We need a motor control column for water works and factories: one steel cabinet with twelve plug-in drawers, so a site electrician can swap a dead circuit while the bars stay live. It feeds four 11 kW motors (22 A each), one 75 kW motor (140 A), two 32 A, four 125 A and one 250 A outlet, all at 400 V. They never all run flat out, so count on 70%. It has to stand 30 kA for one second, 63 kA peak. Indoors, 35 °C, IP20 even with a drawer out, no fans. No tools to change a drawer and at most 400 N of push. A drawer must not move under load, a wrong kind must not plug in, and they want to try the controls with the motor dead.

It bolts up to our incomer column, so these are fixed: frame 600 wide, 2200 high, 950 deep, 1000 over the doors (knobs may stick out). Four main bars 80 x 10 stand on edge across the top for 1600 A, middle at 2050 mm, centres 315, 425, 535 and 645 behind the frame's front. The earth bar is 40 x 6, middle 125 mm up, front face 696 back. Power cables, up to 120 mm² cores, come up through the floor and are connected from behind; control cables come from above. It must also be able to stand alone, closed at both ends. Keep it under 500 kg for the lifting gear.

We'll sell 500 a year. Everything except the bought switchgear should cost us under 3,000 euros. We're a sheet-metal and switchboard shop. Our plating bath takes 1.5 m, and good wiremen are scarce, so keep work inside the cabinet short.

The designer's answer:

**What the brief asks of the copper and the hands**

The circuits add up to 1042 A. The worst case for one set of vertical bars is 250 + 140 + 4 x 125 + 32 + 2 x 22 = 966 A, or 676 A at 70%. I size each set for 800 A. The other hard cases are the 63 kA peak, a finger in an empty bay, and an electrician pushing six power contacts home at once.

**1. Twelve drawers in 1800 mm**

The main bars take the top 300 and the foot needs 100 for air and anchors. That leaves 1800. Full-width drawers need 2 x 300 for the large circuits and 4 x 150 for the 125 A feeders. The six small circuits at 150 each would bring the stack to 2100, which does not fit. I set them in pairs in three rows of 200, and the stack is exactly 1800.

**2. Vertical bars behind the drawers**

A bar duct at the side is easy to reach, but it is 135 wide. The frame is 557 clear inside, so 422 would remain, and two half trays need 480. The bars therefore stand behind a steel back wall, 430 from the frame's front, in closed ducts. Cables have the space behind them.

A long set feeds the full drawers and the left half drawers. A second set feeds only the three right-hand half drawers, so it stops at their lowest bay. That saves copper.

**3. Bars that survive 63 kA**

Each bar is 60 x 6: 800 / 360 = 2.2 A/mm². At 45 pitch the peak pushes with 15.3 N/mm. On the longest span of 200 the stress is 15.3 x 200² / 12 / 360 = 142 MPa, against about 250 for hard-drawn copper. Sixteen pressed glass-polyester supports hold the bars, and none is more than 200 from the next.

The three long bars are 1862 and 1962 long, too long for our bath. A splice would put an 800 A joint inside a closed duct, so I'd send these bars to an outside plater. The neutral and vertical earth bars stay bare and need no bath.

**4. Plugging in by hand**

A screw-driven racking gear would cut the force, but it needs a crank and more parts. Plain jaws do: sliding friction is 6 jaws x 2 fingers x 30 N x 0.3 = 108 N, plus 18 N at the earth jaw. With the opening of the jaws and the drawer's weight I estimate 325 N for the heaviest drawer.

The sequence comes from lengths:
- The earth jaw grips its blade from about 42 before home; the power jaws reach their bars only in the last 20.
- At test, 36 out, the power jaws stand 16 clear of the bars. The control plug still overlaps 8 and the earth jaw still grips.
- At disconnected, 60 out, all contacts are free.
- A steel key on the back wall stops a wrong drawer 65 out. The low bays need none.

**5. One latch, blocked by the breaker**

A sprung bolt stands 6 out of the tray and drops into windows in the guide at the three positions. The slider draws it 8. A cam on the breaker's shaft turns its flat to the latch bar when off, leaving 8.5; when on, its round leaves 0.5, so the bolt stays in.

The bottom drawer has a motor-operated breaker and no shaft. There the latch bar pushes a trip plunger, which opens the breaker after 2 of travel; the bolt is free only after 5.6.

The full drawers' handles are 552 apart, and the slider would need a third hand. A small pawl holds the bolt drawn until the drawer moves.

**6. Safe to touch with a drawer out**

Each bay has a falling shutter that the entering drawer lifts. It has no lock, so I don't rely on it: a fixed rib before every bar and outgoing contact leaves slots of 11, which a 12 mm test finger can't enter. The metal lies at least 21 behind the face. Steel screens shut off the main bars, and their wings leave 1 mm between joined columns.

**7. Copper links or wires**

The large drawers use 4 mm copper links: 250 / (22 x 4) = 2.8 A/mm² at worst. Apart from the short bridge links, they are epoxy-coated between their laps. Half drawers carry 22 or 32 A, so 6 and 10 mm² wires do.

**8. Frame and weight**

Posts and rails are 2 mm galvanised steel; walls, shelves and trays are 1.5. At 2 mm each side wall alone would gain 6.5 kg. Posts are holed at 25 pitch, and thread-forming screws also bond the metalwork to earth.

The 250 A outlet sits 300 above the gland plate, which gives 120 mm² cores room to turn down. That plate is aluminium, as a steel one would heat up round single cores.

**Making**

- Frame, walls, trays, fronts, doors: laser-cut and folded. The outer steel panels are powder coated.
- Straight bars: sawn and drilled. Links and risers: cut and folded from copper sheet.
- Jaws: CuCr1Zr strip, slit and bent in press tools, then silvered or tinned. With 72 power jaws a column, the tool pays.
- Shutters, jaw blocks and outgoing blocks: injection-moulded glass-filled polyamide, shared by all drawer sizes where possible.
- Fascia housings: flame-retardant PC-ABS. Pull handles and knobs: glass-filled polyamide.
- Bar supports: pressed SMC.
- Link combs: routed laminate. At 1,000 a year they don't justify a mould.
- Bought: breakers, contactors, protectors, transformers, meters, pilot devices, control plugs, fuses, locks, insulators, springs' wire and fasteners.

**Assembly**

1. Build both side frames flat; join them with width rails, floor and back wall.
2. Fit the vertical bars as two finished units, then shutters, outgoing blocks and control sockets.
3. Fit earth blades, duct covers, partition, main bars, earth bars and neutral bar; torque the joints.
4. Add screens, control rail and end covers, then shelves with their guides, and the covers of the bottom shelf's hand holes.
5. Lay the control cables; hang doors; fit roof and grilles.
6. Build and wire each drawer on the bench meanwhile, and slide it in last. Little wiring is left inside the cabinet.

**Check against the brief**

- Twelve circuits: met. 676 A on the worst bar set: not shown, as 2.2 A/mm² at 800 A says nothing of the heat in a duct closed but for its air slots. The bars' temperature there has to be worked out, then tested.
- Row interface: met in size and bar positions, but missed in the joint itself, as the model has neither fishplates nor bolts between the frames. Still to be worked out are the fishplates' section and clamping for 1600 A and 63 kA, and bolt places that suit the incomer's frame. The frame is 600 x 950 x 2200, and 1000 over the doors. Knob caps stand 45 beyond the fronts; roof bolt heads reach 2210. The main bars carry 1600 / 800 = 2 A/mm².
- Cable entry: met, with gland plates in floor and roof and the outgoing terminals behind a rear door. A 120 mm² core, about 20 thick, turns down in 8 x 20 = 160 of the 300 under the lowest outlet.
- 30 kA, 63 kA peak: vertical bars calculate at 142 MPa. A second at 30,000 / 360 = 83 A/mm² heats them by about 50 K, which even from 105 °C stays under the 200 °C allowed for bare copper. The main bars, 425 between supports, see 6.3 x 425² / 8 / 1,333 = 107 MPa. Risers, joints and supports are to be tested. The links and wires inside the drawers can't carry 30 kA for a second: they rely on their insulation ahead of the breaker, and on the breaker after it, whose let-through energy is still to be compared with what they bear.
- Earth path from the drawers: can't last a full second, nor need it, as the links and wires that feed a fault there can't either. The earth jaw's two fingers of 28 x 2 would see 268 A/mm², so it relies on a breaker clearing the fault sooner, and ahead of the breaker on the same insulation as the links. The narrowest copper from there to the earth bar is 25.5 x 3; at 143 A/mm² for one second it lasts (143 x 76.5 / 30,000)² = 0.13 s, and the breakers clear such a fault in a few hundredths. The jaw's riveted seat on the steel rear wall is still to be tested, with a short circuit to earth behind each kind of breaker.
- IP20 with a drawer out: the 11 mm slots keep a finger off the contacts, even with the shutter pushed up. With the bottom drawer out, bare hand holes over the floor anchors, 100 x 176, would let a 12.5 mm test ball into the foot space. Each therefore has a steel cover, screwed to two ears that are joggled 6 down, as the tray runs close above. The gap round it is √(6² + 3²) = 6.7 mm and its air slots are 6 wide, so the ball stays out; that bay is still to be tested. With the covers on, the bottom shelf has 148 cm² of slots, against 94 in the shelves above.
- Push under 400 N: estimated 325 N, to be tested.
- No tools, no movement under load, no wrong drawer, test position: met by the latch, cam or trip plunger, keys and contact lengths.
- No fans at 35 °C: to be worked out bay by bay, then tested. I estimate 600 W of loss, which leaves through slots in shelves, roof and rear door.
- Under 500 kg: estimated 420 to 460 kg, to be weighed.
- Short work inside the cabinet: twelve bay cables, the control feed and two door leads remain; the hours are to be timed.
- Standing alone: met, with a folded barrier round the bar ends inside each end cover.
- Under 3,000 euros: not costed; parts, plating and hours have to be priced. The short second bar set, wired half drawers, shared mouldings and routed combs serve it.

Still open: the latch gets stiff if its grease dries out, so a lasting grease and an interval for renewing it have to be set. Three bars a column miss the 1.5 m bath, and the buyer has yet to say whether an outside plater will do; if not, they need a splice.

design.py (build123d, millimetres) builds the pieces and their assembly, and ends with product, the parts list, where each made piece names the folder of its shop programs. Its other words: bodies: what moves as one, the first standing still; joins: how the copies of a body hold; joints: a tree, each at 0 in the pose drawn; stops: copies that meet at the end of a range; followers: pushed along until they touch; springs: their two ends; order: each copy with the way it comes from, and how far; show: about six seconds of the product at work; stands: false if it is held, hung or bolted down; mounted: what a wall, door or bench holds; yearly: how many are made in a year; spec: the ratings, loads, sizes and flows of such a product; drives: what moves each axis; tools: tool points with their payload; harnesses: wires and cables with their ends, holds and runs, cut to length. Part 1 of 5:

FILE: design.py
"""Low-voltage motor control column with twelve withdrawable drawers, cabled from the rear."""

import math
from collections import defaultdict, namedtuple
from contextlib import contextmanager
from itertools import count, pairwise

from build123d import *


# ---- Frame and covers. x = 0 is the middle of the column, y = 0 the front face of the frame.
WIDTH, DEPTH, HEIGHT = 600, 950, 2200
FRAME_T, SHEET = 2, 1.5
LONG_BEND_R, PANEL_BEND_R = 3, 4.5  # inner radii on pieces of the column's full height; the others are one thickness
MODULE = 25  # pitch of the frame's holes
POST_W, POST_D = 20, 50
POST_X = WIDTH / 2 - POST_W  # inner face of the posts
RAIL_X = POST_X - FRAME_T  # inner face of the depth rails
WALL_X = POST_X - SHEET  # inner face of the side walls
POST_ROWS = (14, 36)  # rows of holes, from the frame's face
LAP_Y = 28  # rails and walls lap the posts from here
RAIL_H, WIDTH_RAIL_H, RAIL_FLANGE = 50, 75, 25
DEPTH_RAIL_Z = (25, 1925, 2175)
WIDTH_RAIL_SCREWS = (12.5, 62.5)
ANCHOR_X, ANCHOR_Y, ANCHOR_EAR = 205, 40, 40  # the anchors stand clear of the rails' upper flanges
HAND_HOLE = (180, 112, 100, 176)  # in the bottom shelf, over the front anchors: x, y, width, depth
HAND_COVER, HAND_EAR, HAND_SCREWS = 6, (16, 6, 21), (-74, 74)  # the covers, off the holes' edges; the sunk ears under them: width, drop, reach; y of their screws from the hole's middle
LIFT_X, LIFT_Y, LIFT_BOLTS = 263, 350, (-25, 25)  # lifting blocks, y from the middle
END_COVER = 30
TRIM_SCREW_X, TRIM_SCREWS = 12, (-900, 0, 900)
PANEL_SCREW_X, PANEL_SCREWS = 293, (-300, 300)
FLOOR_Z, FLOOR_SCREWS = 8, (0,)  # the side panels' screws hold the floor too
Gland = namedtuple("Gland", "w d t y")
POWER_GLAND, CONTROL_GLAND = Gland(440, 280, 4, 740), Gland(360, 140, 3, 135)  # plates in the floor, and in the roof over the control terminals
GLAND_LAP = 20
FRONT_W, HALF_W, FRONT_D, FRONT_GAP = 580, 285, 25, 2
HALF_X = (FRONT_W - HALF_W) / 2
SKIN_Y = SHEET - FRONT_D  # inner face of the fronts
GRILLE_H, GRILLE_WALL, GRILLE_SCREW = 97, 3, (275, 45)
TRIANGLE_PITCH, TRIANGLE_W, TRIANGLE_H = 101, 64, 48
GRILLE_VENT_Z, HEADER_VENT_Z = 36, 44  # foot of the triangles over the piece's lower edge
SCREEN_T, SCREEN_SCREWS, SCREEN_SCREW_Z = 1, (-250, 0, 250), -5
NAME_STRIP_W, NAME_STRIP_H, NAME_STRIP_T, NAME_STRIP_Z = 576, 38, 1, 23
TOP_DOOR_Z, REAR_DOOR_Z = (1906, 2100), (81, 2125)
PIVOT_IN, DOOR_SWING, HINGE_T, HINGE_WASHER = 9, 120, 6, 1
HINGE_PINS = {"Hinge pin": 10, "Long hinge pin": 16}  # lengths
PIVOT, PIVOT_HOLE = (PIVOT_IN - FRONT_W / 2, PIVOT_IN - FRONT_D), 5.2
UPPER_HINGE_SCREWS, LOWER_HINGE_SCREWS = (35, 60), (29, 54)  # from the bracket's plate
LOCK_X, LOCK_Z, LOW_LOCK_Z, LOCK_GRIP = 255, 1958, 222, 48

# ---- Screws
PILOT, CLEAR = 3.3, 4.5  # for forming screws 4.2
FRAME_PILOT, FRAME_CLEAR = 3.7, 5.5  # for forming screws 4.8
RIVET_HOLE, DEVICE_HOLE, DEVICE_SCREW = 4.1, 22.3, 5

# ---- Bars
STACK_Z = (100, 1900)  # lowest and highest shelf
BACK_Y, BACK_Z, BACK_SCREW_Y, BACK_SCREWS = 430, 80, 445, (175, 725, 1275, 1825)
POLE = 45
POLES = (-POLE, 0, POLE)
BUS_X = (-192.5, 102.5)  # middle phase of the long and the short set of vertical bars
BUS_LEVEL = (100, 1300)  # the lowest bay that each feeds
BAR_T, BAR_W, BAR_Y, BAR_EDGE = 6, 60, 448, 2
BAR_START, FOOT_Z = 18, 11  # over that bay's level
DUCT_W, DUCT_Y, SUPPORT_T = 132, 524, 14
SUPPORT_PILOTS = ((BACK_Y + SHEET, 19), (DUCT_Y, -14))  # y of the mouth, depth
MAIN_T, MAIN_H, MAIN_Z, MAIN_Y = 10, 80, 2050, (315, 425, 535, 645)  # L1, L2, L3, N
JOINT_Z = (1950, MAIN_Z, 1950)  # where each phase's vertical bar meets its riser
RISER_BOLT, RISER_END, JOINT_HOLE = (65, 42, 36), (95, 67, 58), 13.5  # on each main bar, from its vertical bar
BAR_END, FISHPLATE_HOLES = WIDTH / 2 - 2, (20, 60)  # DIN 43673 bar ends, holes from the end
TOP_SUPPORT_Z = 1888
DUCT_VENT, SUPPORT_VENT = (48, 5, 11), (18, 40)  # slots in the covers: length, width, pitch; windows in the supports
MAIN_SUPPORT_Y, MAIN_SUPPORT_OUT = (275, 700), 70.5  # a fishplate's lap of 80 stays free
SCREEN_Y, SCREEN_FLANGE = (240, 735), 15
WING_GAP = 0.5  # the screens' wings, off the depth rails and inside the frame's side
BARRIER_LAP, BARRIER_GAP = 8, 1.5  # the end barriers, over the screens and off the frame
PARTITION_SCREWS = (550, 650)
NEUTRAL_X, EARTH_X, SMALL_BAR_W, INSULATOR_H = -175, -120, 40, 40
NEUTRAL_Y = MAIN_Y[3] + MAIN_T / 2
CABLE_Y = NEUTRAL_Y + BAR_T + INSULATOR_H
ROUTED_R = 2.5  # inside corners of the laminate pieces
BUSH_T, BUSH_SCREWS = 3, ((0, -31), (0, 31))  # round the neutral bar in the partition
EARTH_Z, EARTH_TOP, EARTH_SPACER, SPACER_TUBE = 125, 1600, 70, (16, 3)  # the main earth bar stands off its rail, for the fishplates' nuts
EARTH_WINDOW, EARTH_WINDOW_Y = (150, 80), CABLE_Y - 25  # in the side walls: 100 before the bar for the outer bolt and its socket, 44 behind for nut and spanner
CABLE_RAILS = ((CABLE_Y + BAR_T + EARTH_SPACER + FRAME_T, EARTH_Z), (CABLE_Y, 615), (CABLE_Y, 1280))  # y of the web's face, z; the lowest cleats the cables over their glands
PE_X, PE_Y, PE_Z, PE_T, PE_FOOT = -85, 377, (120, 1220), 3, 30  # the earth blade behind the full drawers: middle, front edge, ends
PE_SCREW_X, PE_SCREWS = PE_X + 20, (230, 790)
PE_LINK_W, PE_LINK_T, PE_BOLT_Y = 30, 4, 400
PE_LINK_Z, PE_LINK_DROP = 185, (470, 620)  # the earth link leaves the blade here, and falls to the main earth bar between these y
HALF_PE, HALF_PE_TAB, HALF_PE_FOOT = (29, 165), (150, 190), 27  # in a half bay: x, z of the earth jaw; ends and width of the blade's foot
PE_BRIDGE_X, PE_BRIDGE_Z = PE_X + 17, 1250  # where the bridge between the half bays' blades is bolted to the earth blade
CAPTIVE_WASHERS = {6: (12, 1.5), 8: (16, 1.5), 10: (20, 1.5), 12: (24, 2.5)}  # under the heads in current joints: across, thick
CONTROL_RAIL_Z, CONTROL_RAIL_L, CONTROL_BREAKER_X = 2050, 340, -130

# ---- Bays and drawers. Heights are over the bay's level, the underside of its shelf.
TRAY_D, TRAY_Z, TRAY_PLAY = 370, 3.5, 0.4
FLOOR = TRAY_Z + SHEET
TEST, DISCONNECTED, TRAVEL = 36, 60, 280
TRAY_LEAD, GUIDE_FLARE = (24, 8), (12, 3)  # lead-ins on the trays' upper rear corners and the guides' ends: length, rise
PADLOCK_Y, PADLOCK_Z, PADLOCK_HOLE = 44, 27, 9
SHELF_Y, SHELF_LIP, SHELF_SCREW_Z, SHELF_TONGUES = 2, 12, -12.5, (-240, 0, 240)
SHELF_LIP_X = (40, 235)
SHELF_FLANGE, SHELF_TAB_X, SHELF_TAB_W, SHELF_VENTS = 22, BUS_X[1], 28, (60, 220)
GUIDE_Y, GUIDE_H, DIVIDER_W, DIVIDER_SCREW = 189, 55, 24, (-23, 186)
REAR_DROP, REAR_FLANGE, CATCH_RIVET_Y = 16, 18, 359
LEAF_T, CATCH_W = 0.8, 40  # the fall catch
EARTH_JAW_L, EARTH_JAW_H, EARTH_JAW_FREE, EARTH_JAW_RIVETS = 56, 28, 1, ((0, -7), (0, 7))  # 30 N on each finger
JAW_Z, JAW_Y, JAW_L, JAW_H, JAW_T, CLIP_T = 45, 394, 74, 25, 2, 0.8
JAW_FREE, CLIP_FREE = 0.8, 7  # degrees of preload: 15 N on each finger, and 15 N more from the spring in the full drawers
JAW_SEAT, BARB_Y, JAW_TURN = JAW_Y - TRAY_D, 12, {"line": 0, "load": 90}
SHROUD_L = JAW_SEAT + JAW_L + 2.5
JAW_SPAN, CLIP_Z = 13, (20, 30)  # between the middles of its fingers; its spring, which stops short of the guard rib
NOSE_W, NOSE_WALL, NOSE_Z = 23.2, 1.8, JAW_SEAT + 4  # the shrouds narrow beyond the links' ends
GUARD_SLOT, GUARD_RIB = 11, 2.6  # before each bar and stub a rib leaves two slots, which the 12 mm finger of IEC 60529 can't enter
MOUTH_W = 2 * GUARD_SLOT + GUARD_RIB
COLLAR_W = 2 * POLE + MOUTH_W + 6  # of the shutter base, in the back wall
BLOCK_SCREW, HOOK_Y, HOOK_W, HOOK_LAP = (0, -24), 16.4, 14, 2  # a jaw block hooks behind one edge of its window, and is screwed at the other
OUTLET_X, HIGH_OUTLET_Z = 120, 214  # the bottom bay's outlet lies high, so that cores of 120 mm2 turn down to their glands at 8 diameters
KEY_T, KEY_W, KEY_FOOT, KEY_IN, KEY_PLAY = 3, 20, 32, 65, 2  # a coding key enters its own drawer so far, and stops any other short of disconnected
HALF_KEY_Z, TALL_KEY_Z = 163, 105
OUTLET_SCREWS = ((22.5, 26), (-22.5, -26))
SHUTTER_SCREWS = ((-22.5, 62.6), (22.5, 62.6))
SUPPORT_Z = JAW_Z + SHUTTER_SCREWS[0][1]
BLADE_SHUT, BLADE_OPEN, BLADE_H = -19, 15.6, 42  # lower edge over the jaws' middle
RAMP_X, RAMP_H, RAMP_OUT, LIP_L, LIP_Y = 36.5, 37, 58, 52, (10, 73)  # the blade's ramps, and the lips that guide it
RUNNER_W, RUNNER_H = 14, 82  # the blade's edges are longer than its ramps stand out, so that it can't cock
SHUTTER_COLLAR, OUTLET_WELL, SHUTTER_SPRING = 10, 43, (7, 0.6, 32)  # the spring: across, wire, free length
BOOT_Z, BOOT_L, BOOT_WALL, BOOT_BULGE = -18, 175, 2.6, (33, 61)  # the outgoing terminals' boot, from the back wall; its bulges take bolts and lugs for 120 mm2
PEG_X, BASE_PEG, BLADE_PEG, PEG_D, PEG_OUT = 22.5, -24, 38, 4, 12
LATCH_Y, LATCH_Z, LATCH_T, LATCH_TRAVEL, LATCH_SPRING = 73.5, 40, 3, 8, 35
LATCH_COIL = (10, 0.9, 45, 12)  # across, wire, free length, coils
BOLT_OUT, BOLT_PLAY, PILOT_OUT, PILOT_Z = 6, 1.5, 10, 63  # the bolt, and the pilot over the guide that stays in the tray's wall
LATCH_FLANGE, HALF_FLANGE_Z, UPRIGHT_W = 15, 23, 18  # the latch bars' stiffening flanges; the lower one of a half drawer's bar; their uprights
ARM_ROOT, ARM_ROOT_R = 20, 5  # width and radius where the latch arm joins its flange
HALF_SPRING_X = 53  # a half drawer's latch bar runs on to here, so that its two bearings lie far apart
TRIP_Z, TRIP_BOX, TRIP_TRAVEL = 85, (14, 52), (-0.5, 13)  # the bottom breaker's trip plunger; its housing from the latch bar
CAM_R, CAM_T, CAM_FLAT, CAM_GAP, SHAFT = 20, 5, 12, 0.5, 8
ARM_W, SLIDER_GRIP, STRIP_SLIDER, RED_SLIDER = 10, 5, (34, 19, 7), (43, 17, 9)
SWITCH_Y, SWITCH_OUT, SWITCH_TRAVEL, SWITCH_RIVETS = 45, 3, (-1, 3), ((-15, -14), (-15, 14))  # the bottom drawer's latch switch
LATCH_TAIL, BRACKET_PLUGS, LATCH_RIVETS = 7, ((14, -9), (14, 9)), ((24, -14), (24, 14))
PAWL_X, PAWL_T, PAWL_W, PAWL_POINT = 13, 2, 14, 5  # the full drawers' hold-open pawl: from the spring's seat, thick, wide, rise of its point
PAWL_DROP, PAWL_DIP, PAWL_LIFT, PAWL_SLOT = 2, 1, 3, (4, 13)  # into the bar's notch; into the shelf, with the bolt shot; its rise with the drawer on a bench; the shelf's slots
PAWL_LEAD = 1.4  # the notch comes under the pawl so far before the end of the latch's travel
PAWL_BRACKET, PAWL_WAY_IN = (37, 42, 49), 18  # foot, width, height; it is slid so far onto the bar's tail
DRIVE_Y = 120  # face of the breakers' rotary drives
PLATE_D, COLLAR_H, WIRE_WINDOW = 30, 1.6, (75, 26)  # the device plates
TALL_PLATE_H, STAY_FLANGE = 262, 30  # the tall drawers' plates hang on a stay from wall to wall
LINK_T, LINK_OFFSET, LINK_JOG_Y, LINK_WRAP = 4, -10, 302, 48
COMB_T, COMB_SCREWS = 8, ((-225, 250), (215, 250))
COMB_Y = LINK_JOG_Y - COMB_T / 2
FUSE_AT, VOLTAGE_FUSES_AT, FUSE_FOOT = (22, 36), (84.5, 95), (8, 20)  # on the tray's floor; the window that each snaps into
CT_Y, CT_RIVETS = 335, (-78, 78)
DIN_L = 190
CONTACTOR_X, PROTECTOR_X, PROTECTOR_Z = 120, 85, 235  # in the tall starter
HALF_DEVICES_X = (44, 90)  # on the rail beside a half drawer's breaker
WALL = 2.5  # of the mouldings on the fronts
FULL_GRIP, HALF_GRIP, HANDLE_OUT = 96, 72, 40
STRIP_AT, STRIP_W, STRIP_H, STRIP_OUT, STRIP_SCREWS = (-106, 23), 250, 32, 16, ((-114, 0), (114, 0))
LATCH_BOX_AT, LATCH_BOX_W, LATCH_BOX_H, LATCH_BOX_OUT, LATCH_BOX_SCREW, LATCH_BOX_PEG = (-82, 76), 54, 88, 27, (0, 10), (0, -30)
STRIP_WELL, LATCH_BOX_WELL = ((-80, 0), 47, 21, 7), ((0, -29), 42, 20, 20)  # middle, width, height, floor
LABEL_Z, LABEL_T, STOP_KEY = 22.5, 1, (34, 12)  # on the latch box; on the keypad
BASE_OUT, ROTARY_SCREW, ROTARY_PEG = 12, (23, 22), (-23, -22)
Knob = namedtuple("Knob", "across length width top angle ticks")
KNOB, SMALL_KNOB = Knob(54, 70, 17, 42, 33, 34), Knob(52, 56, 14, 34, 0, 26.5)
KNOB_Z, KNOB_HOLLOW, BREAKER_TURN = BASE_OUT + 0.3, 8, 90
CAP_SEAT, CAP_PRESS = (60, 9), 0.1  # the grip cap's seat in its knob, and its interference
KEYPAD_AT, KEYPAD_W, KEYPAD_H, KEYPAD_CUT = (65, 148.5), 118, 68, (92, 45)
METER_CUT = {96: 92, 80: 76}  # IEC 61554 cut-out for the 96 bezel
FRAME_W, FRAME_H, FRAME_OUT, OPERATOR = 167, 190, 6, 123
FRAME_WELL = ((0, 0), OPERATOR + 15, OPERATOR + 12, 2)
FRAME_SCREWS = [(x, z) for x in (-64, 64) for z in (-80, 80)]

# Moulded-case devices lie on their sides: length, width, depth, pole pitch, fixing holes apart, terminal screw.
Case = namedtuple("Case", "length width depth pole holes screw")
CASE_125, CASE_250, CASE_400 = Case(130, 76, 70, 25, 90, 6), Case(161, 105, 86, 35, 110, 8), Case(255, 140, 110, 45, 180, 10)
PAD_T = 4

# A tray: bay height, outer faces of its sides, front screws, incoming jaws, earth jaw, control plug, x of its fall catch, z of its loom.
Tray = namedtuple("Tray", "name height left right screws inlet earth plug leaf loom")
HALF_TRAY = Tray("Half", 200, -115.5, 124.5, ((-107.5, 27), (-107.5, 174), (131, 59), (131, 174)), (-45, JAW_Z, 0), HALF_PE, (44, 100), 0, 130)
LOW_TRAY = Tray("Low", 150, -263, 263, [(x, z) for x in (-251, 251) for z in (22, 128)], (BUS_X[0], JAW_Z, 0), (PE_X, JAW_Z), (225, 72), -70, 70)
TALL_TRAY = LOW_TRAY._replace(name="Tall", height=300, screws=[(x, z) for x in (-251, 251) for z in (17, 148, 248)])


def cluster(x, z, across):
    """Three lamps over a selector and two buttons."""
    rows = (("Amber lamp", "Green lamp", "Red lamp"), ("Selector", "Start button", "Stop button"))
    return [(name, x + (k - 1) * across, z - 34 * row) for row in (0, 1) for k, name in enumerate(rows[row])]


def lamp_pair(x, z):
    return [("Green lamp", x, z), ("Red lamp", x + 31, z)]


def handle_pair(z):
    return ((-276, z, 90), (276, z, 90))


# A drawer: tray; middle of the breaker; latch slider; handles; pilot devices; meter (size, x, z);
# breaker case; device plate (x, y of its face, width, height); width of the copper links; z of the loom behind the front;
# outgoing jaws; x, z of its bay's coding key. The low bays need no key, as no other kind fits them.
Drawer = namedtuple("Drawer", "name tray axis slider handles pilots meter case plate link loom outlet key")
HALF_STARTER = Drawer("Half starter", HALF_TRAY, (-2, 80), (-83, 71.5), ((-129, 73, 90), (91, 24, 0)), cluster(79, 91, 30), None, None, (20, 230, 200, 105), None, 74,
                      (88, 100, 90), (-45, HALF_KEY_Z))
HALF_FEEDER = HALF_STARTER._replace(name="Half feeder", pilots=lamp_pair(63, 80), meter=(80, 79.5, 145), loom=HALF_TRAY.loom, key=(-85, HALF_KEY_Z))
LOW_FEEDER = Drawer("Low feeder", LOW_TRAY, (-63, 79), (-191, 23), handle_pair(74), lamp_pair(181.5, 57), (96, 104.5, 83), CASE_125, (-63, 230, 120, 115), 16, LOW_TRAY.loom,
                    (OUTLET_X, JAW_Z, 0), None)
TALL_STARTER = Drawer("Tall starter", TALL_TRAY, (-63, 123), (-191, 23), handle_pair(71), cluster(184, 184, 31), None, CASE_250, (30, 230, 330, TALL_PLATE_H), 16, 167,
                      LOW_FEEDER.outlet, (5, TALL_KEY_Z))
TALL_FEEDER = Drawer("Tall feeder", TALL_TRAY, (-80, 169), (-191, 23), handle_pair(134), cluster(184, 100, 31) + [("Selector", -247, 60)], None, CASE_400, (-80, 185, 240, TALL_PLATE_H), 22, 83,
                     (OUTLET_X, HIGH_OUTLET_Z, 0), (-35, TALL_KEY_Z))
BAYS = [(TALL_FEEDER, 0, 100), (TALL_STARTER, 0, 400), *[(LOW_FEEDER, 0, 700 + 150 * k) for k in range(4)],
        *[(kind, x, z) for kind, z in ((HALF_FEEDER, 1300), (HALF_STARTER, 1500), (HALF_STARTER, 1700)) for x in (-HALF_X, HALF_X)]]
LEVELS = sorted({z for _, _, z in BAYS} | {STACK_Z[1]})
COVER_LEVELS = ((100, 1000), (1300, 1500))  # bays whose bar supports carry the duct covers
HALF_LEVELS = sorted({z for _, x, z in BAYS if x})
HALF_PE_SCREWS = (1478, 1878)  # these pass a duct cover's tab and the back wall, into the feet of a half earth blade
COVER_TAB_X, COVER_TABS = 92, ((640, *HALF_PE_SCREWS), HALF_PE_SCREWS)  # the screws that earth each cover

CUT = Mode.SUBTRACT
SIDES = (-1, 1)
RIGHT, LEFT, REAR, FRONT, UP, DOWN = (1, 0, 0), (-1, 0, 0), (0, 1, 0), (0, -1, 0), (0, 0, 1), (0, 0, -1)

# ---- Terminals and wiring
# A device on a rail: width, height, depth, height of its nose, depth of its shoulders, and ways in each shoulder.
Module = namedtuple("Module", "w h depth nose shoulder ways")
SMALL_BREAKER = Module(45, 89, HALF_STARTER.plate[1] - DRIVE_Y, 45, 70, 3)
SMALL_CONTACTOR, PROTECTOR, SMALL_CT = Module(45, 85, 104.5, 51, 70, 3), Module(45, 80, 100, 45, 70, 3), Module(45, 80, 90, 45, 70, 3)
CONTROL_BREAKER, TERMINAL_ROW = Module(35.6, 85, 75.5, 45, 51.5, 2), Module(39 * 5.2, 48, 49.5, 33, 39, 39)
ENTRY_DEPTH, PILOT_DEPTH, METER_DEPTH, KEYPAD_DEPTH, CONTACTOR_DEPTH, TAIL_DEPTH = 8, 50, 60, 30, 135, 16
CT_W, CT_D, CT_H, CT_WINDOW = 140, 30, 85, 31

# A row of control terminals in its device's coordinates: their names, pitch, middle and slant.
Row = namedtuple("Row", "names pitch at angle", defaults=[0])
AUXILIARY, COIL, SUPPLY, SIGNALS = ("11", "12", "14"), ("A1", "A2"), ("L", "N"), ("RUN", "REMOTE")
PILOT_ROW = Row(("1", "2"), 10, (0, 0, -PILOT_DEPTH))
ELEMENT_ROWS = {"Lamp body": PILOT_ROW, "Break contact body": PILOT_ROW, "Contact body": PILOT_ROW._replace(names=("3", "4")),  # 1-2 breaks, 3-4 makes
                "Changeover body": PILOT_ROW._replace(names=("1", "2", "3", "4"), pitch=4.6)}
PHASES = ("1", "2", "3")
FUSE_HOLDER, VOLTAGE_HOLDER = (14, 44, 24), (54, 70, 32)  # width, length, height
FUSE_ROW = Row(("1", "2"), 34, (0, 0, FUSE_HOLDER[2]), 90)
VOLTAGE_ROWS = [Row(PHASES, 18, (0, y, VOLTAGE_HOLDER[2])) for y in (29, -29)]
TAP_ROW = Row(PHASES, CASE_125.pole, (47.5, 0, CASE_125.depth), -90)
MEASURING_ROW = Row(PHASES, 7.5, (-20, 22, -METER_DEPTH))
METER_ROW = Row(SUPPLY, 5, (20, -28, -METER_DEPTH))
PROTECTOR_ROW = Row(("L", "N", "I1", "I2", "I3", "C1", "O1", "O2"), 5, (0, 16, PROTECTOR.depth))  # its run contact lies between C1 and O1, and drops when C1 is dead
SMALL_BREAKER_ROW = Row(AUXILIARY, 6, (0, 18, SMALL_BREAKER.depth))
SMALL_CONTACTOR_ROW = Row(COIL + AUXILIARY, 6, (0, 0, SMALL_CONTACTOR.depth))
CONTACTOR_ROW = Row(COIL + AUXILIARY, 8, (0, 0, CONTACTOR_DEPTH))
OPERATOR_ROW = Row((*AUXILIARY, "81", "84", "N", "ON", "OFF", "UV"), 6, (76, 0, CASE_400.depth), 90)
SWITCH_ROW = Row(("1", "2"), 6, (-24, 0, 24), 90)
PLUG_ROW = Row((*SUPPLY, *SIGNALS, "OPEN", *(f"{k}" for k in range(6, 13))), 6.5, (4, 0, -TAIL_DEPTH), -90)
SOCKET_ROW = PLUG_ROW._replace(angle=90)

# An RJ45 socket in its device's coordinates: the middle of its mouth, the way out, and the way along its pins.
Jack = namedtuple("Jack", "at out row", defaults=[RIGHT])
PORT_JACK, INPUT_JACK = Jack((11, -12, PROTECTOR.depth), UP), Jack((-11, -12, PROTECTOR.depth), UP)
KEYPAD_JACK, METER_JACK = Jack((-20, 0, -KEYPAD_DEPTH), DOWN), Jack((20, 22, -METER_DEPTH), DOWN)
SMALL_CT_JACK, CT_JACK = Jack((0, 0, SMALL_CT.depth), UP), Jack((CT_W / 2, 0, 72), RIGHT, REAR)

TRAY_TIES, FLOOR_TIES = (280, 195, 110), (-20, -120)
LIGHT_TIE, HEAVY_TIE = (6, 3, 8), (12, 5, 12)  # a pair of slots: length, width, pitch
FRONT_LOOM_Y, MEASURING_Y = 55, 82  # where a drawer's loom and its measuring lead cross behind its front
LOOM_X, LOOM_Z, DIVIDER_TIE_Y, GROMMET_HOLE = 12, 1845, 340, 40  # where the column's cables run back between the top drawers
DROP_X, LOOM_Y = (HALF_TRAY.left + HALF_TRAY.right) / 2, SCREEN_Y[0] - SHEET - TERMINAL_ROW.shoulder + 12  # they drop through the top shelf midway between the trays
RISER_Y, CROSSING_Z = 505, 1265  # behind the back wall the cables lie in one plane, and cross under the short duct
WIRE_BEND, PATCH_BEND, CABLE_BEND = 8, 19, 50  # radii on the centre line
COVER_TIES = [z + 22 for _, x, z in BAYS if x > 0]
WALL_TIES = [min(z + 115, CROSSING_Z - 60) for _, x, z in BAYS if x == 0]
DOOR_STUD, RAIL_EARTH_Y, DOOR_LEAD, LUG_T = (-215, 1985), 75, 245, 1


# ---- Features

def at_x(x):
    """Sketch plane with the coordinates y, z; it faces +x."""
    return Plane.YZ.offset(x)


def at_y(y):
    """Sketch plane with the coordinates x, z; it faces -y."""
    return Plane.XZ.offset(-y)


def at_z(z):
    return Plane.XY.offset(z)


def spaced(number, pitch, middle=0):
    return [middle + (k - (number - 1) / 2) * pitch for k in range(number)]


def grid(us, vs):
    return [(u, v) for u in us for v in vs]


def around(at, points, angle=0):
    c, s = math.cos(math.radians(angle)), math.sin(math.radians(angle))
    return [(at[0] + c * u - s * v, at[1] + s * u + c * v) for u, v in points]


def outline(points, radii=()):
    """A polygon; radii lists (corner, radius)."""
    with BuildSketch() as sketch:
        Polygon(*points, align=None)
        for corner, radius in radii:
            fillet(sketch.vertices().sort_by_distance((*corner, 0))[0], radius)
    return sketch.sketch


def strip(line, t, r=None):
    """Section of sheet t thick along a centre line, bent to the inner radius r (one thickness if left out)."""
    r, line = r or t, [Vector(p) for p in line]
    ways = [(b - a).normalized() for a, b in zip(line, line[1:])]
    left, right, radii = [], [], []
    for point, a, b in zip(line, ways[:1] + ways, ways + ways[-1:]):
        mitre = Vector(-a.Y - b.Y, a.X + b.X) * (t / 2 / (1 + a.dot(b)))
        left.append(tuple(point + mitre)[:2])
        right.append(tuple(point - mitre)[:2])
        if abs(turn := a.cross(b).Z) > 1e-6:
            radii += [(left[-1], r + t * (turn < 0)), (right[-1], r + t * (turn > 0))]
    return outline(right + left[::-1], radii)


def rounds(points, d):
    with BuildSketch() as sketch:
        with Locations(*points):
            Circle(d / 2)
    return sketch.sketch


def oblongs(points, w, h, r=0, angle=0):
    with BuildSketch() as sketch:
        with Locations(*points):
            if r:
                RectangleRounded(w, h, r, rotation=angle)
            else:
                Rectangle(w, h, rotation=angle)
    return sketch.sketch


def oblong(w, h, r=0, at=(0, 0), angle=0):
    return oblongs([at], w, h, r, angle)


def disc(d, at=(0, 0)):
    return rounds([at], d)


def slots(points, length, width, angle=0):
    with BuildSketch() as sketch:
        with Locations(*points):
            SlotOverall(length, width, rotation=angle)
    return sketch.sketch


def hexagon(flats, corners=6):
    with BuildSketch() as sketch:
        RegularPolygon(flats / 2, corners, major_radius=False)
    return sketch.sketch


def prism(sketch, plane, start, end, mode=Mode.ADD, draft=0):
    """Extrudes a sketch from one coordinate to another along x, y or z; with draft it narrows on the way."""
    way = plane(end).origin - plane(start).origin
    faces = [plane(start) * face for face in sketch.faces()]
    faces = [face if face.normal_at().dot(way) > 0 else -face for face in faces]
    extrude(faces, amount=way.length, taper=draft, mode=mode)


def block(x0, x1, y0, y1, z0, z1, mode=Mode.ADD):
    with Locations(((x0 + x1) / 2, (y0 + y1) / 2, (z0 + z1) / 2)):
        Box(abs(x1 - x0), abs(y1 - y0), abs(z1 - z0), mode=mode)


def channel(a, b, face, edge, t):
    """Centre line of a channel from a to b outside; its web's outer face and its flanges' edge lie on the second axis."""
    web = face + math.copysign(t / 2, edge - face)
    return [(a + t / 2, edge), (a + t / 2, web), (b - t / 2, web), (b - t / 2, edge)]


def swapped(points):
    return [(v, u) for u, v in points]


def pan(x0, x1, z0, z1, face, edge, t, closed=False, r=None):
    """An upright sheet with its outer face at y = face and four flanges to y = edge; closed corners leave a seam of 0.2."""
    bend = (r or t) + t
    prism(strip(channel(x0, x1, face, edge, t), t, r), at_z, z0 + bend, z1 - bend)
    prism(strip(swapped(channel(z0, z1, face, edge, t)), t, r), at_x, x0 + bend, x1 - bend)
    if closed:
        root, x, z = face + math.copysign(bend + t, edge - face), (x0 + x1) / 2, (z0 + z1) / 2
        prism(oblongs([(x0 + t / 2, z), (x1 - t / 2, z)], t, z1 - z0), at_y, root, edge)
        prism(oblongs([(x, z0 + t / 2), (x, z1 - t / 2)], x1 - x0 - 2 * t - 0.4, t), at_y, root, edge)


def cup(w, h, r, height, wall, at=(0, 0), edge=1):
    """A moulded shell that stands on z = 0 with its open side down."""
    with BuildPart() as shell:
        prism(oblong(w, h, r, at), at_z, 0, height, draft=1)
        fillet(shell.edges().group_by(Axis.Z)[-1], edge)
        prism(oblong(w - 2 * wall, h - 2 * wall, max(r - wall, 1), at), at_z, 0, height - wall, CUT, 1)
    return shell.part


def bosses(points, top, depth):
    """Bosses for forming screws 4.2 that hang from z = top to the panel."""
    prism(rounds(points, 8.6), at_z, top, 0, draft=0.5)
    prism(rounds(points, PILOT), at_z, 0, depth, CUT, 0.5)


def locating_peg(point, top):
    """It hangs from z = top through a clearance hole in the panel, and keeps a housing from turning on its screw."""
    prism(disc(CLEAR - 0.1, point), at_z, top, -2.5, draft=0.5)


def tie_slots(points, angle=0, size=LIGHT_TIE):
    """Two slots at each point leave a bridge for a cable tie; the loom runs at the angle."""
    length, width, pitch = size
    return oblongs([p for at in points for p in around(at, grid([0], spaced(2, pitch)), angle)], length, width, angle=angle)


# ---- Frame

def make_post():
    """Its web lies on x = 0 and its middle on z = 0, so that one piece serves all four corners."""
    with BuildPart() as post:
        prism(strip(swapped(channel(0, POST_D, 0, POST_W, FRAME_T)), FRAME_T, LONG_BEND_R), at_z, -HEIGHT / 2, HEIGHT / 2)
        prism(rounds(grid(POST_ROWS, spaced(HEIGHT // MODULE, MODULE)), FRAME_PILOT), at_x, 0, FRAME_T, CUT)
        prism(oblongs(grid([LOCK_GRIP - FRONT_D + 2], [s * (LOCK_Z + 10 - HEIGHT / 2) for s in SIDES]), 4, 44), at_x, 0, FRAME_T, CUT)  # for the locks' cams
        prism(rounds(grid([TRIM_SCREW_X], TRIM_SCREWS), FRAME_PILOT), at_y, POST_D - FRAME_T, POST_D, CUT)
    return post.part


def make_depth_rail():
    reach = DEPTH / 2 - POST_D - 4
    bolts = [s * LIFT_Y + y for s in SIDES for y in LIFT_BOLTS]
    with BuildPart() as rail:
        prism(strip(swapped(channel(-RAIL_H / 2, RAIL_H / 2, -FRAME_T, POST_W, FRAME_T)), FRAME_T), at_y, -reach, reach)
        prism(oblong(DEPTH - 2 * LAP_Y, RAIL_H - 4 * FRAME_T), at_x, -FRAME_T, 0)
        prism(rounds([(y, 0) for y in spaced(33, MODULE) if y not in (*bolts, *PANEL_SCREWS)], FRAME_PILOT), at_x, -FRAME_T, 0, CUT)
        prism(rounds(grid(spaced(2, DEPTH - 2 * POST_ROWS[1]), spaced(2, MODULE)) + grid(PANEL_SCREWS, [0]), FRAME_CLEAR), at_x, -FRAME_T, 0, CUT)
        prism(rounds(grid(bolts, [0]), 9), at_x, -FRAME_T, 0, CUT)
        prism(rounds(grid([PANEL_SCREW_X - POST_X], PANEL_SCREWS), FRAME_PILOT), at_z, 0, RAIL_H, CUT)
    return rail.part


def make_width_rail():
    flat = POST_X - 2 * FRAME_T
    with BuildPart() as rail:
        prism(strip(swapped(channel(0, WIDTH_RAIL_H, 0, RAIL_FLANGE, FRAME_T)), FRAME_T), at_x, -flat, flat)
        for z in WIDTH_RAIL_SCREWS:
            prism(strip(channel(-POST_X, POST_X, 0, RAIL_FLANGE, FRAME_T), FRAME_T), at_z, z - 8.5, z + 8.5)
        prism(oblong(2 * POST_X, 13, at=(0, GRILLE_SCREW[1])), at_y, 0, FRAME_T)  # ears for the grille's screws
        prism(rounds(grid([POST_ROWS[0]], WIDTH_RAIL_SCREWS), FRAME_CLEAR), at_x, -POST_X, POST_X, CUT)
        prism(rounds([(s * GRILLE_SCREW[0], GRILLE_SCREW[1]) for s in SIDES], PILOT), at_y, 0, FRAME_T, CUT)
        prism(slots(grid(spaced(34, 15), [WIDTH_RAIL_H / 2]), 50, 6, 90), at_y, 0, FRAME_T, CUT)
        prism(oblongs([(s * ANCHOR_X, ANCHOR_Y - 3) for s in SIDES], ANCHOR_EAR, ANCHOR_EAR, 4), at_z, 0, FRAME_T)
        prism(rounds([(s * ANCHOR_X, ANCHOR_Y) for s in SIDES], 11), at_z, 0, FRAME_T, CUT)
    return rail.part


def make_cable_rail():
    with BuildPart() as rail:
        pan(-WALL_X, WALL_X, -RAIL_H / 2, RAIL_H / 2, 0, RAIL_FLANGE, FRAME_T)
        prism(rounds(grid([POST_ROWS[0]], spaced(2, MODULE)), FRAME_CLEAR), at_x, -WALL_X, WALL_X, CUT)
        prism(rounds(grid((NEUTRAL_X, EARTH_X, -NEUTRAL_X), [0]), 9), at_y, 0, FRAME_T, CUT)
        prism(slots(grid(spaced(10, MODULE, 35), [0]), 20, 6, 90), at_y, 0, FRAME_T, CUT)  # for cable ties
    return rail.part


def make_lifting_block():
    """Tapped M12 for an eye bolt; on site a roof bolt takes its place."""
    half = RAIL_X - LIFT_X
    with BuildPart() as lug:
        block(-half, half, -35, 35, -40, 0)
        prism(disc(12), at_z, 0, -40, CUT)
        prism(rounds(grid(LIFT_BOLTS, [-RAIL_H / 2]), 8), at_x, -half, half, CUT)
    return lug.part


def cable_rail_screws():
    """y, z in the side walls. The lowest rail turns its flanges to the front, and its flat web to the cables."""
    return [(y + POST_ROWS[0] * (-1 if z == EARTH_Z else 1), z + dz) for y, z in CABLE_RAILS for dz in spaced(2, MODULE)]


def make_side_wall():
    """The right one. The main earth bar passes its window, in which the fishplate's outer bolt is put in and tightened."""
    reach, low, high = DEPTH / 2 - POST_D - 8, RAIL_H, STACK_Z[1]
    pilots = grid([BACK_SCREW_Y], BACK_SCREWS) + cable_rail_screws()
    with BuildPart() as wall:
        prism(strip(swapped(channel(low, high, -SHEET, POST_W, SHEET)), SHEET), at_y, -reach, reach)
        prism(oblong(DEPTH - 2 * LAP_Y, high - low - 4 * SHEET, at=(0, (low + high) / 2)), at_x, -SHEET, 0)
        prism(rounds(grid(spaced(2, DEPTH - 2 * POST_ROWS[1]), [z + SHELF_SCREW_Z for z in LEVELS]), FRAME_CLEAR), at_x, -SHEET, 0, CUT)
        prism(rounds([(y - DEPTH / 2, z) for y, z in pilots], FRAME_PILOT), at_x, -SHEET, 0, CUT)
        prism(tie_slots(grid([RISER_Y - DEPTH / 2], WALL_TIES), 90), at_x, -SHEET, 0, CUT)
        prism(oblong(*EARTH_WINDOW, 4, (EARTH_WINDOW_Y - DEPTH / 2, EARTH_Z)), at_x, -SHEET, 0, CUT)
    return wall.part


def make_left_side_wall():
    with BuildPart() as wall:
        add(make_side_wall())
        mirror(about=Plane.XZ, mode=Mode.REPLACE)
    return wall.part


def gland_screws(gland):
    return grid(spaced(2, gland.w - GLAND_LAP), spaced(2, gland.d - GLAND_LAP))


def gland_opening(gland, y, z0, z1):
    prism(oblong(gland.w - 2 * GLAND_LAP, gland.d - 2 * GLAND_LAP, 10, (0, y)), at_z, z0, z1, CUT)
    prism(rounds(around((0, y), gland_screws(gland)), FRAME_PILOT), at_z, z0, z1, CUT)


def make_floor_pan():
    with BuildPart() as floor:
        prism(strip(channel(-RAIL_X, RAIL_X, FLOOR_Z, FLOOR_Z + 30, SHEET), SHEET), at_y, POST_D, DEPTH - POST_D)
        prism(oblong(2 * RAIL_X - 20, DEPTH - 2 * RAIL_FLANGE, at=(0, DEPTH / 2)), at_z, FLOOR_Z, FLOOR_Z + SHEET)
        prism(rounds([(DEPTH / 2 + y, RAIL_H / 2) for y in FLOOR_SCREWS + PANEL_SCREWS], FRAME_CLEAR), at_x, -RAIL_X, RAIL_X, CUT)
        prism(oblongs(grid((-ANCHOR_X, ANCHOR_X), (RAIL_FLANGE, DEPTH - RAIL_FLANGE)), ANCHOR_EAR, 66, 4), at_z, FLOOR_Z, FLOOR_Z + SHEET, CUT)  # round the anchors
        gland_opening(POWER_GLAND, POWER_GLAND.y, FLOOR_Z, FLOOR_Z + SHEET)
    return floor.part


def make_gland_plate(gland):
    with BuildPart() as plate:
        prism(oblong(gland.w, gland.d, 5), at_z, 0, gland.t)
        prism(rounds(gland_screws(gland), FRAME_CLEAR), at_z, 0, gland.t, CUT)
    return plate.part


def make_back_wall():
    y0, y1 = BACK_Y, BACK_Y + SHEET
    outlets = [((x + kind.outlet[0], z + kind.outlet[1]), kind.outlet[2]) for kind, x, z in BAYS]
    with BuildPart() as wall:
        prism(strip(channel(-WALL_X, WALL_X, BACK_Y, BACK_Y + RAIL_FLANGE, SHEET), SHEET, LONG_BEND_R), at_z, BACK_Z, STACK_Z[1])
        prism(rounds(grid([BACK_SCREW_Y], BACK_SCREWS), FRAME_CLEAR), at_x, -WALL_X, WALL_X, CUT)
        prism(oblongs(grid(SHELF_TONGUES, [z + 1 for z in LEVELS[:-1]]), 30.4, 2), at_y, y0, y1, CUT)
        prism(oblongs([(x + kind.tray.inlet[0], z + JAW_Z) for kind, x, z in BAYS], COLLAR_W + 0.5, 41, 1), at_y, y0, y1, CUT)
        for turned in (0, 90):
            prism(oblongs([at for at, angle in outlets if angle == turned], 132, 42, 1, turned), at_y, y0, y1, CUT)
        prism(rounds([p for at, angle in outlets for p in around(at, OUTLET_SCREWS, angle)], PILOT), at_y, y0, y1, CUT)
        prism(oblongs([(x + kind.tray.plug[0], z + kind.tray.plug[1]) for kind, x, z in BAYS], 18.4, 84.4), at_y, y0, y1, CUT)
        prism(rounds([(x + dx, z) for k, x in enumerate(BUS_X) for z in (BUS_LEVEL[k] + FOOT_Z, *support_levels(k)) for dx, _ in SHUTTER_SCREWS], CLEAR), at_y, y0, y1, CUT)
        prism(disc(FRAME_PILOT, (BUS_X[0] + COVER_TAB_X, COVER_TABS[0][0])), at_y, y0, y1, CUT)
        prism(rounds(grid([x + COVER_TAB_X for x in BUS_X], HALF_PE_SCREWS), FRAME_CLEAR), at_y, y0, y1, CUT)
        prism(rounds([p for z in LEVELS for p in shelf_screws(z)] + grid([PE_SCREW_X], PE_SCREWS), FRAME_CLEAR), at_y, y0, y1, CUT)
        prism(oblong(PE_LINK_T + 2, PE_LINK_W + 2, 1, (PE_X - (PE_T + PE_LINK_T) / 2, PE_LINK_Z)), at_y, y0, y1, CUT)
        prism(disc(9, (PE_BRIDGE_X, PE_BRIDGE_Z)), at_y, y0, y1, CUT)
        prism(disc(GROMMET_HOLE, (LOOM_X, LOOM_Z)), at_y, y0, y1, CUT)
    return wall.part


def shelf_screws(level):
    """x, z of the screws in the back wall: the full bays' shelves hold it against the jaws' push, and the half bays' shelves hang on it by their dividers."""
    return [(SHELF_TAB_X, level + SHELF_SCREW_Z)] * (level < BUS_LEVEL[1]) + [(DIVIDER_SCREW[0], level + SHEET + DIVIDER_SCREW[1])] * (BUS_LEVEL[1] <= level < STACK_Z[1])


def support_levels(bus):
    """A bar support stands behind each shutter, another 150 higher in each tall bay, and the last close under the risers."""
    return [z + SUPPORT_Z + rise for kind, x, z in BAYS if x + kind.tray.inlet[0] == BUS_X[bus] for rise in range(0, kind.tray.height - 100, 150)] + [TOP_SUPPORT_Z]


def make_partition():
    z0, z1, front = STACK_Z[1], STACK_Z[1] + SHEET, BACK_Y + 3
    with BuildPart() as lid:
        block(3 - RAIL_X, RAIL_X - 3, front, SCREEN_Y[1] + RAIL_FLANGE, z0, z1)
        prism(strip(channel(-RAIL_X, RAIL_X, z0, z0 + 36, SHEET), SHEET), at_y, PARTITION_SCREWS[0] - 20, PARTITION_SCREWS[1] + 20)
        prism(rounds(grid(PARTITION_SCREWS, [DEPTH_RAIL_Z[1]]), FRAME_CLEAR), at_x, -RAIL_X, RAIL_X, CUT)
        prism(oblongs(grid(BUS_X, [(front + DUCT_Y) / 2]), DUCT_W, DUCT_Y - front), at_z, z0, z1, CUT)
        prism(oblong(SMALL_BAR_W + 36, BAR_T + 36, 4, (NEUTRAL_X, NEUTRAL_Y + BAR_T / 2)), at_z, z0, z1, CUT)
        prism(rounds(around((NEUTRAL_X, NEUTRAL_Y + BAR_T / 2), BUSH_SCREWS), PILOT), at_z, z0, z1, CUT)
    return lid.part


def make_neutral_bush():
    """Shuts the partition's opening round the neutral bar."""
    with BuildPart() as bush:
        prism(oblong(SMALL_BAR_W + 52, 82, 3), at_z, 0, BUSH_T)
        prism(oblong(SMALL_BAR_W + 2, BAR_T + 2, ROUTED_R), at_z, 0, BUSH_T, CUT)
        prism(rounds(BUSH_SCREWS, CLEAR), at_z, 0, BUSH_T, CUT)
    return bush.part


def rail_screws(length=DIN_L):
    return spaced(2, length - 15)


def make_bus_screen():
    """Its web lies in front of y = 0 and its flanges point to -y, toward the door."""
    with BuildPart() as screen:
        prism(strip(channel(SHEET - RAIL_X, RAIL_X - SHEET, 0, -RAIL_FLANGE, SHEET), SHEET), at_z, STACK_Z[1] + 2, HEIGHT - 1)
        prism(rounds(grid([-SCREEN_FLANGE], DEPTH_RAIL_Z[1:]), FRAME_CLEAR), at_x, -RAIL_X, RAIL_X, CUT)
        prism(rounds(grid(rail_screws(CONTROL_RAIL_L), [CONTROL_RAIL_Z]), PILOT), at_y, 0, -SHEET, CUT)
    return screen.part


def make_screen_wing():
    """Clamped under a bus screen's flange. It carries the screen on between the depth rails, and meets the next column's wing; z = 0 is the main bars' middle."""
    t, rise = SHEET / 2, DEPTH_RAIL_Z[2] - MAIN_Z
    clear, end = rise - RAIL_H / 2 - WING_GAP, rise + RAIL_H / 2 - FRAME_T
    with BuildPart() as wing:
        prism(strip([(RAIL_X - t, -RAIL_FLANGE), (RAIL_X - t, -t), (WIDTH / 2 - WING_GAP, -t)], SHEET), at_z, -clear, clear)
        block(RAIL_X - SHEET, RAIL_X, -RAIL_FLANGE, -2 * SHEET, -end, end)
        prism(rounds(grid([-SCREEN_FLANGE], (-rise, rise)), FRAME_CLEAR), at_x, RAIL_X - SHEET, RAIL_X, CUT)
    return wing.part


# ---- Covers and doors

def make_corner_trim():
    """In the coordinates of the post that it laps."""
    out, t = POST_W + END_COVER - SHEET / 2, SHEET / 2
    with BuildPart() as trim:
        prism(strip([(POST_W + 3, t), (out, t), (out, POST_D + t), (5, POST_D + t)], SHEET, LONG_BEND_R), at_z, -HEIGHT / 2, HEIGHT / 2)
        prism(rounds(grid([TRIM_SCREW_X], TRIM_SCREWS), FRAME_CLEAR), at_y, POST_D, POST_D + SHEET, CUT)
    return trim.part


def make_side_panel():
    """Its top flange lies on the top rail, and its lower lip against the bottom rail's web."""
    face, half, low, t = WIDTH / 2 + END_COVER, DEPTH / 2 - POST_D - 2.5, 4.5, SHEET / 2
    bend = PANEL_BEND_R + SHEET
    with BuildPart() as panel:
        prism(strip([(POST_X + t, 38), (POST_X + t, low + t), (face - t, low + t), (face - t, HEIGHT + t), (POST_X + 6, HEIGHT + t)], SHEET, PANEL_BEND_R), at_y, bend - half, half - bend)
        prism(strip(swapped(channel(-half, half, face, WIDTH / 2 + 2, SHEET)), SHEET, PANEL_BEND_R), at_z, low + bend, HEIGHT + SHEET - bend)
        prism(rounds(grid([PANEL_SCREW_X], PANEL_SCREWS), FRAME_CLEAR), at_z, HEIGHT, HEIGHT + SHEET, CUT)
        prism(rounds(grid(PANEL_SCREWS, [RAIL_H / 2]), FRAME_PILOT), at_x, POST_X, POST_X + SHEET, CUT)
        prism(rounds(grid(FLOOR_SCREWS, [RAIL_H / 2]), 8), at_x, POST_X, POST_X + SHEET, CUT)  # clear of the floor's screws
    return panel.part


def make_end_barrier():
    """A channel on the side panel round the main bars' ends. Its flanges reach in between the depth rails, so that no hand gets round the bus screens."""
    face, half = WIDTH / 2 + END_COVER - SHEET, (SCREEN_Y[1] - SCREEN_Y[0]) / 2 + BARRIER_LAP
    with BuildPart() as barrier:
        prism(strip(swapped(channel(-half, half, face, RAIL_X + BARRIER_GAP, SHEET)), SHEET), at_z, STACK_Z[1], HEIGHT - PANEL_BEND_R - BARRIER_GAP)
        prism(oblongs(grid([POST_X], DEPTH_RAIL_Z[1:]), 2 * (POST_W + BARRIER_GAP), RAIL_H + 2 * BARRIER_GAP, 2), at_y, -half, half, CUT)
    return barrier.part


def make_roof():
    with BuildPart() as plate:
        prism(oblong(2 * POST_X + 11, DEPTH - 4, 3), at_z, 0, FRAME_T)
        prism(rounds(grid((-LIFT_X, LIFT_X), (-LIFT_Y, LIFT_Y)), JOINT_HOLE), at_z, 0, FRAME_T, CUT)
        prism(slots(grid(spaced(24, 18), (-120, 0, 120, 360)), 80, 5, 90), at_z, 0, FRAME_T, CUT)
        gland_opening(CONTROL_GLAND, CONTROL_GLAND.y - DEPTH / 2, 0, FRAME_T)
    return plate.part

def triangles(foot):
    """The grille's openings: five point down, four and two halves point up."""
    half, top, end = TRIANGLE_W / 2, foot + TRIANGLE_H, 2.5 * TRIANGLE_PITCH
    return ([[(x, foot), (x + half, top), (x - half, top)] for x in spaced(5, TRIANGLE_PITCH)]
            + [[(x - half, foot), (x + half, foot), (x, top)] for x in spaced(4, TRIANGLE_PITCH)]
            + [[(-end, foot), (half - end, foot), (-end, top)], [(end - half, foot), (end, foot), (end, top)]])


def grille(vent_z, screw_z):
    """Its lower edge lies on y = 0 and its face looks to +z."""
    screws = [(s * GRILLE_SCREW[0], screw_z) for s in SIDES]
    with BuildPart() as shell:
        add(cup(FRONT_W, GRILLE_H, 2, FRONT_D, GRILLE_WALL, (0, GRILLE_H / 2)))
        for corners in triangles(vent_z):
            prism(outline(corners, [(p, 1) for p in corners]), at_z, FRONT_D, FRONT_D - GRILLE_WALL, CUT, 3)
        prism(rounds(screws, 10), at_z, FRONT_D - GRILLE_WALL, 0, draft=1)
        prism(rounds(screws, 5), at_z, 0, FRONT_D, CUT, 0.5)
    return shell.part


def make_foot_grille():
    with BuildPart() as foot:
        add(grille(GRILLE_VENT_Z, GRILLE_SCREW[1]))
        prism(rounds(grid(SCREEN_SCREWS, [GRILLE_VENT_Z + SCREEN_SCREW_Z]), CLEAR), at_z, FRONT_D - GRILLE_WALL, FRONT_D, CUT)
    return foot.part


def make_header():
    with BuildPart() as header:
        add(grille(HEADER_VENT_Z, GRILLE_H - GRILLE_SCREW[1]))
    return header.part


def make_name_strip():
    with BuildPart() as plate:
        prism(oblong(NAME_STRIP_W, NAME_STRIP_H, 1), at_z, 0, NAME_STRIP_T)
    return plate.part


def make_vent_screen():
    """y = 0 lies at the foot of the grille's triangles."""
    with BuildPart() as screen:
        prism(oblong(520, 61, 2, (0, 19)), at_z, -SCREEN_T, 0)
        for rise in range(3, TRIANGLE_H - 6, 6):  # slots behind each whole triangle
            middles = grid(spaced(4, TRIANGLE_PITCH), [rise]) + grid(spaced(5, TRIANGLE_PITCH), [TRIANGLE_H - rise])
            prism(oblongs(middles, TRIANGLE_W * (1 - rise / TRIANGLE_H), 3), at_z, -SCREEN_T, 0, CUT)
        prism(rounds(grid(SCREEN_SCREWS, [SCREEN_SCREW_Z]), PILOT), at_z, -SCREEN_T, 0, CUT)
    return screen.part


def door(low, high, locks, r=SHEET):
    """Hinged at -x on two pins; its flanges are cut back there to swing clear of the post."""
    with BuildPart() as leaf:
        pan(-FRONT_W / 2, FRONT_W / 2, low, high, -FRONT_D, 0, SHEET, closed=True, r=r)
        block(-FRONT_W / 2, PIVOT[0] + 6, -3, 0, low, high, CUT)
        for z in locks:
            prism(lock_section(0.3, (LOCK_X, z)), at_y, -FRONT_D, SKIN_Y, CUT)
    return leaf.part


def lock_section(play, at=(0, 0)):
    """The quarter-turn lock's barrel: 22 across, 20 over its flats."""
    with BuildSketch() as sketch:
        with Locations(at):
            Circle((22 + play) / 2)
            Rectangle(30, 20 + play, mode=Mode.INTERSECT)
    return sketch.sketch


def with_pivot_holes(folded, low, high):
    with BuildPart() as leaf:
        add(folded)
        prism(disc(PIVOT_HOLE, PIVOT), at_z, low, high, CUT)
    return leaf.part


def make_top_door():
    return with_pivot_holes(door(*TOP_DOOR_Z, [LOCK_Z]), *TOP_DOOR_Z)


def folded_rear_door():
    with BuildPart() as leaf:
        add(door(*REAR_DOOR_Z, [LOW_LOCK_Z, LOCK_Z], LONG_BEND_R))
        prism(slots(grid(spaced(4, 100), spaced(8, 18, 330) + spaced(8, 18, 1800)), 80, 5), at_y, -FRONT_D, SKIN_Y, CUT)
    return leaf.part


def make_rear_door():
    return with_pivot_holes(folded_rear_door(), *REAR_DOOR_Z)


def hinge(screws, way):
    """A gooseneck round the pivot at the origin; the open door's flange stops on its neck. The leg points up (1) or down (-1)."""
    t, post, face = HINGE_T, FRONT_W / 2 - PIVOT_IN - POST_X, FRONT_D - PIVOT_IN
    front, back = face + 4, face + RAIL_FLANGE
    with BuildPart() as bracket:
        prism(strip([(post + t / 2, way * (screws[1] + 9)), (post + t / 2, way * t / 2), (32, way * t / 2)], t, 7.5), at_y, front, back)
        prism(outline([(0, -6.5), (32, -6.5), (32, front), (18, front), (18, 0), (0, 0)], [((32, -6.5), 6), ((18, 0), 2)]), at_z, 0, way * t)
        prism(disc(13), at_z, 0, way * t)
        prism(disc(5), at_z, 0, way * t, CUT)
        prism(rounds([(face + POST_ROWS[0], way * z) for z in screws], FRAME_CLEAR), at_x, post, post + t, CUT)
    return bracket.part


def make_upper_hinge():
    return hinge(UPPER_HINGE_SCREWS, -1)


def make_lower_hinge():
    return hinge(LOWER_HINGE_SCREWS, 1)


# ---- Bars and their supports

def fishplate_holes():
    return [side * (BAR_END - x) for side in SIDES for x in FISHPLATE_HOLES]


def make_main_bar(phase):
    taps = [x + POLES[phase] + RISER_BOLT[phase] for x in BUS_X] if phase < 3 else [NEUTRAL_X]
    with BuildPart() as bar:
        Box(2 * BAR_END, MAIN_T, MAIN_H)
        prism(rounds(grid(taps, [0]) + grid(fishplate_holes(), spaced(2, 40)), JOINT_HOLE), at_y, -MAIN_T, MAIN_T, CUT)  # DIN 43673 bar ends 80
    return bar.part


def make_vertical_bar(bus, phase):
    """One hard-drawn length; its joint hole lies at the origin."""
    with BuildPart() as bar:
        prism(oblong(BAR_T, BAR_W, BAR_EDGE), at_z, BUS_LEVEL[bus] + BAR_START - JOINT_Z[phase], BAR_W / 2)
        prism(disc(JOINT_HOLE), at_x, -BAR_T, BAR_T, CUT)
    return bar.part
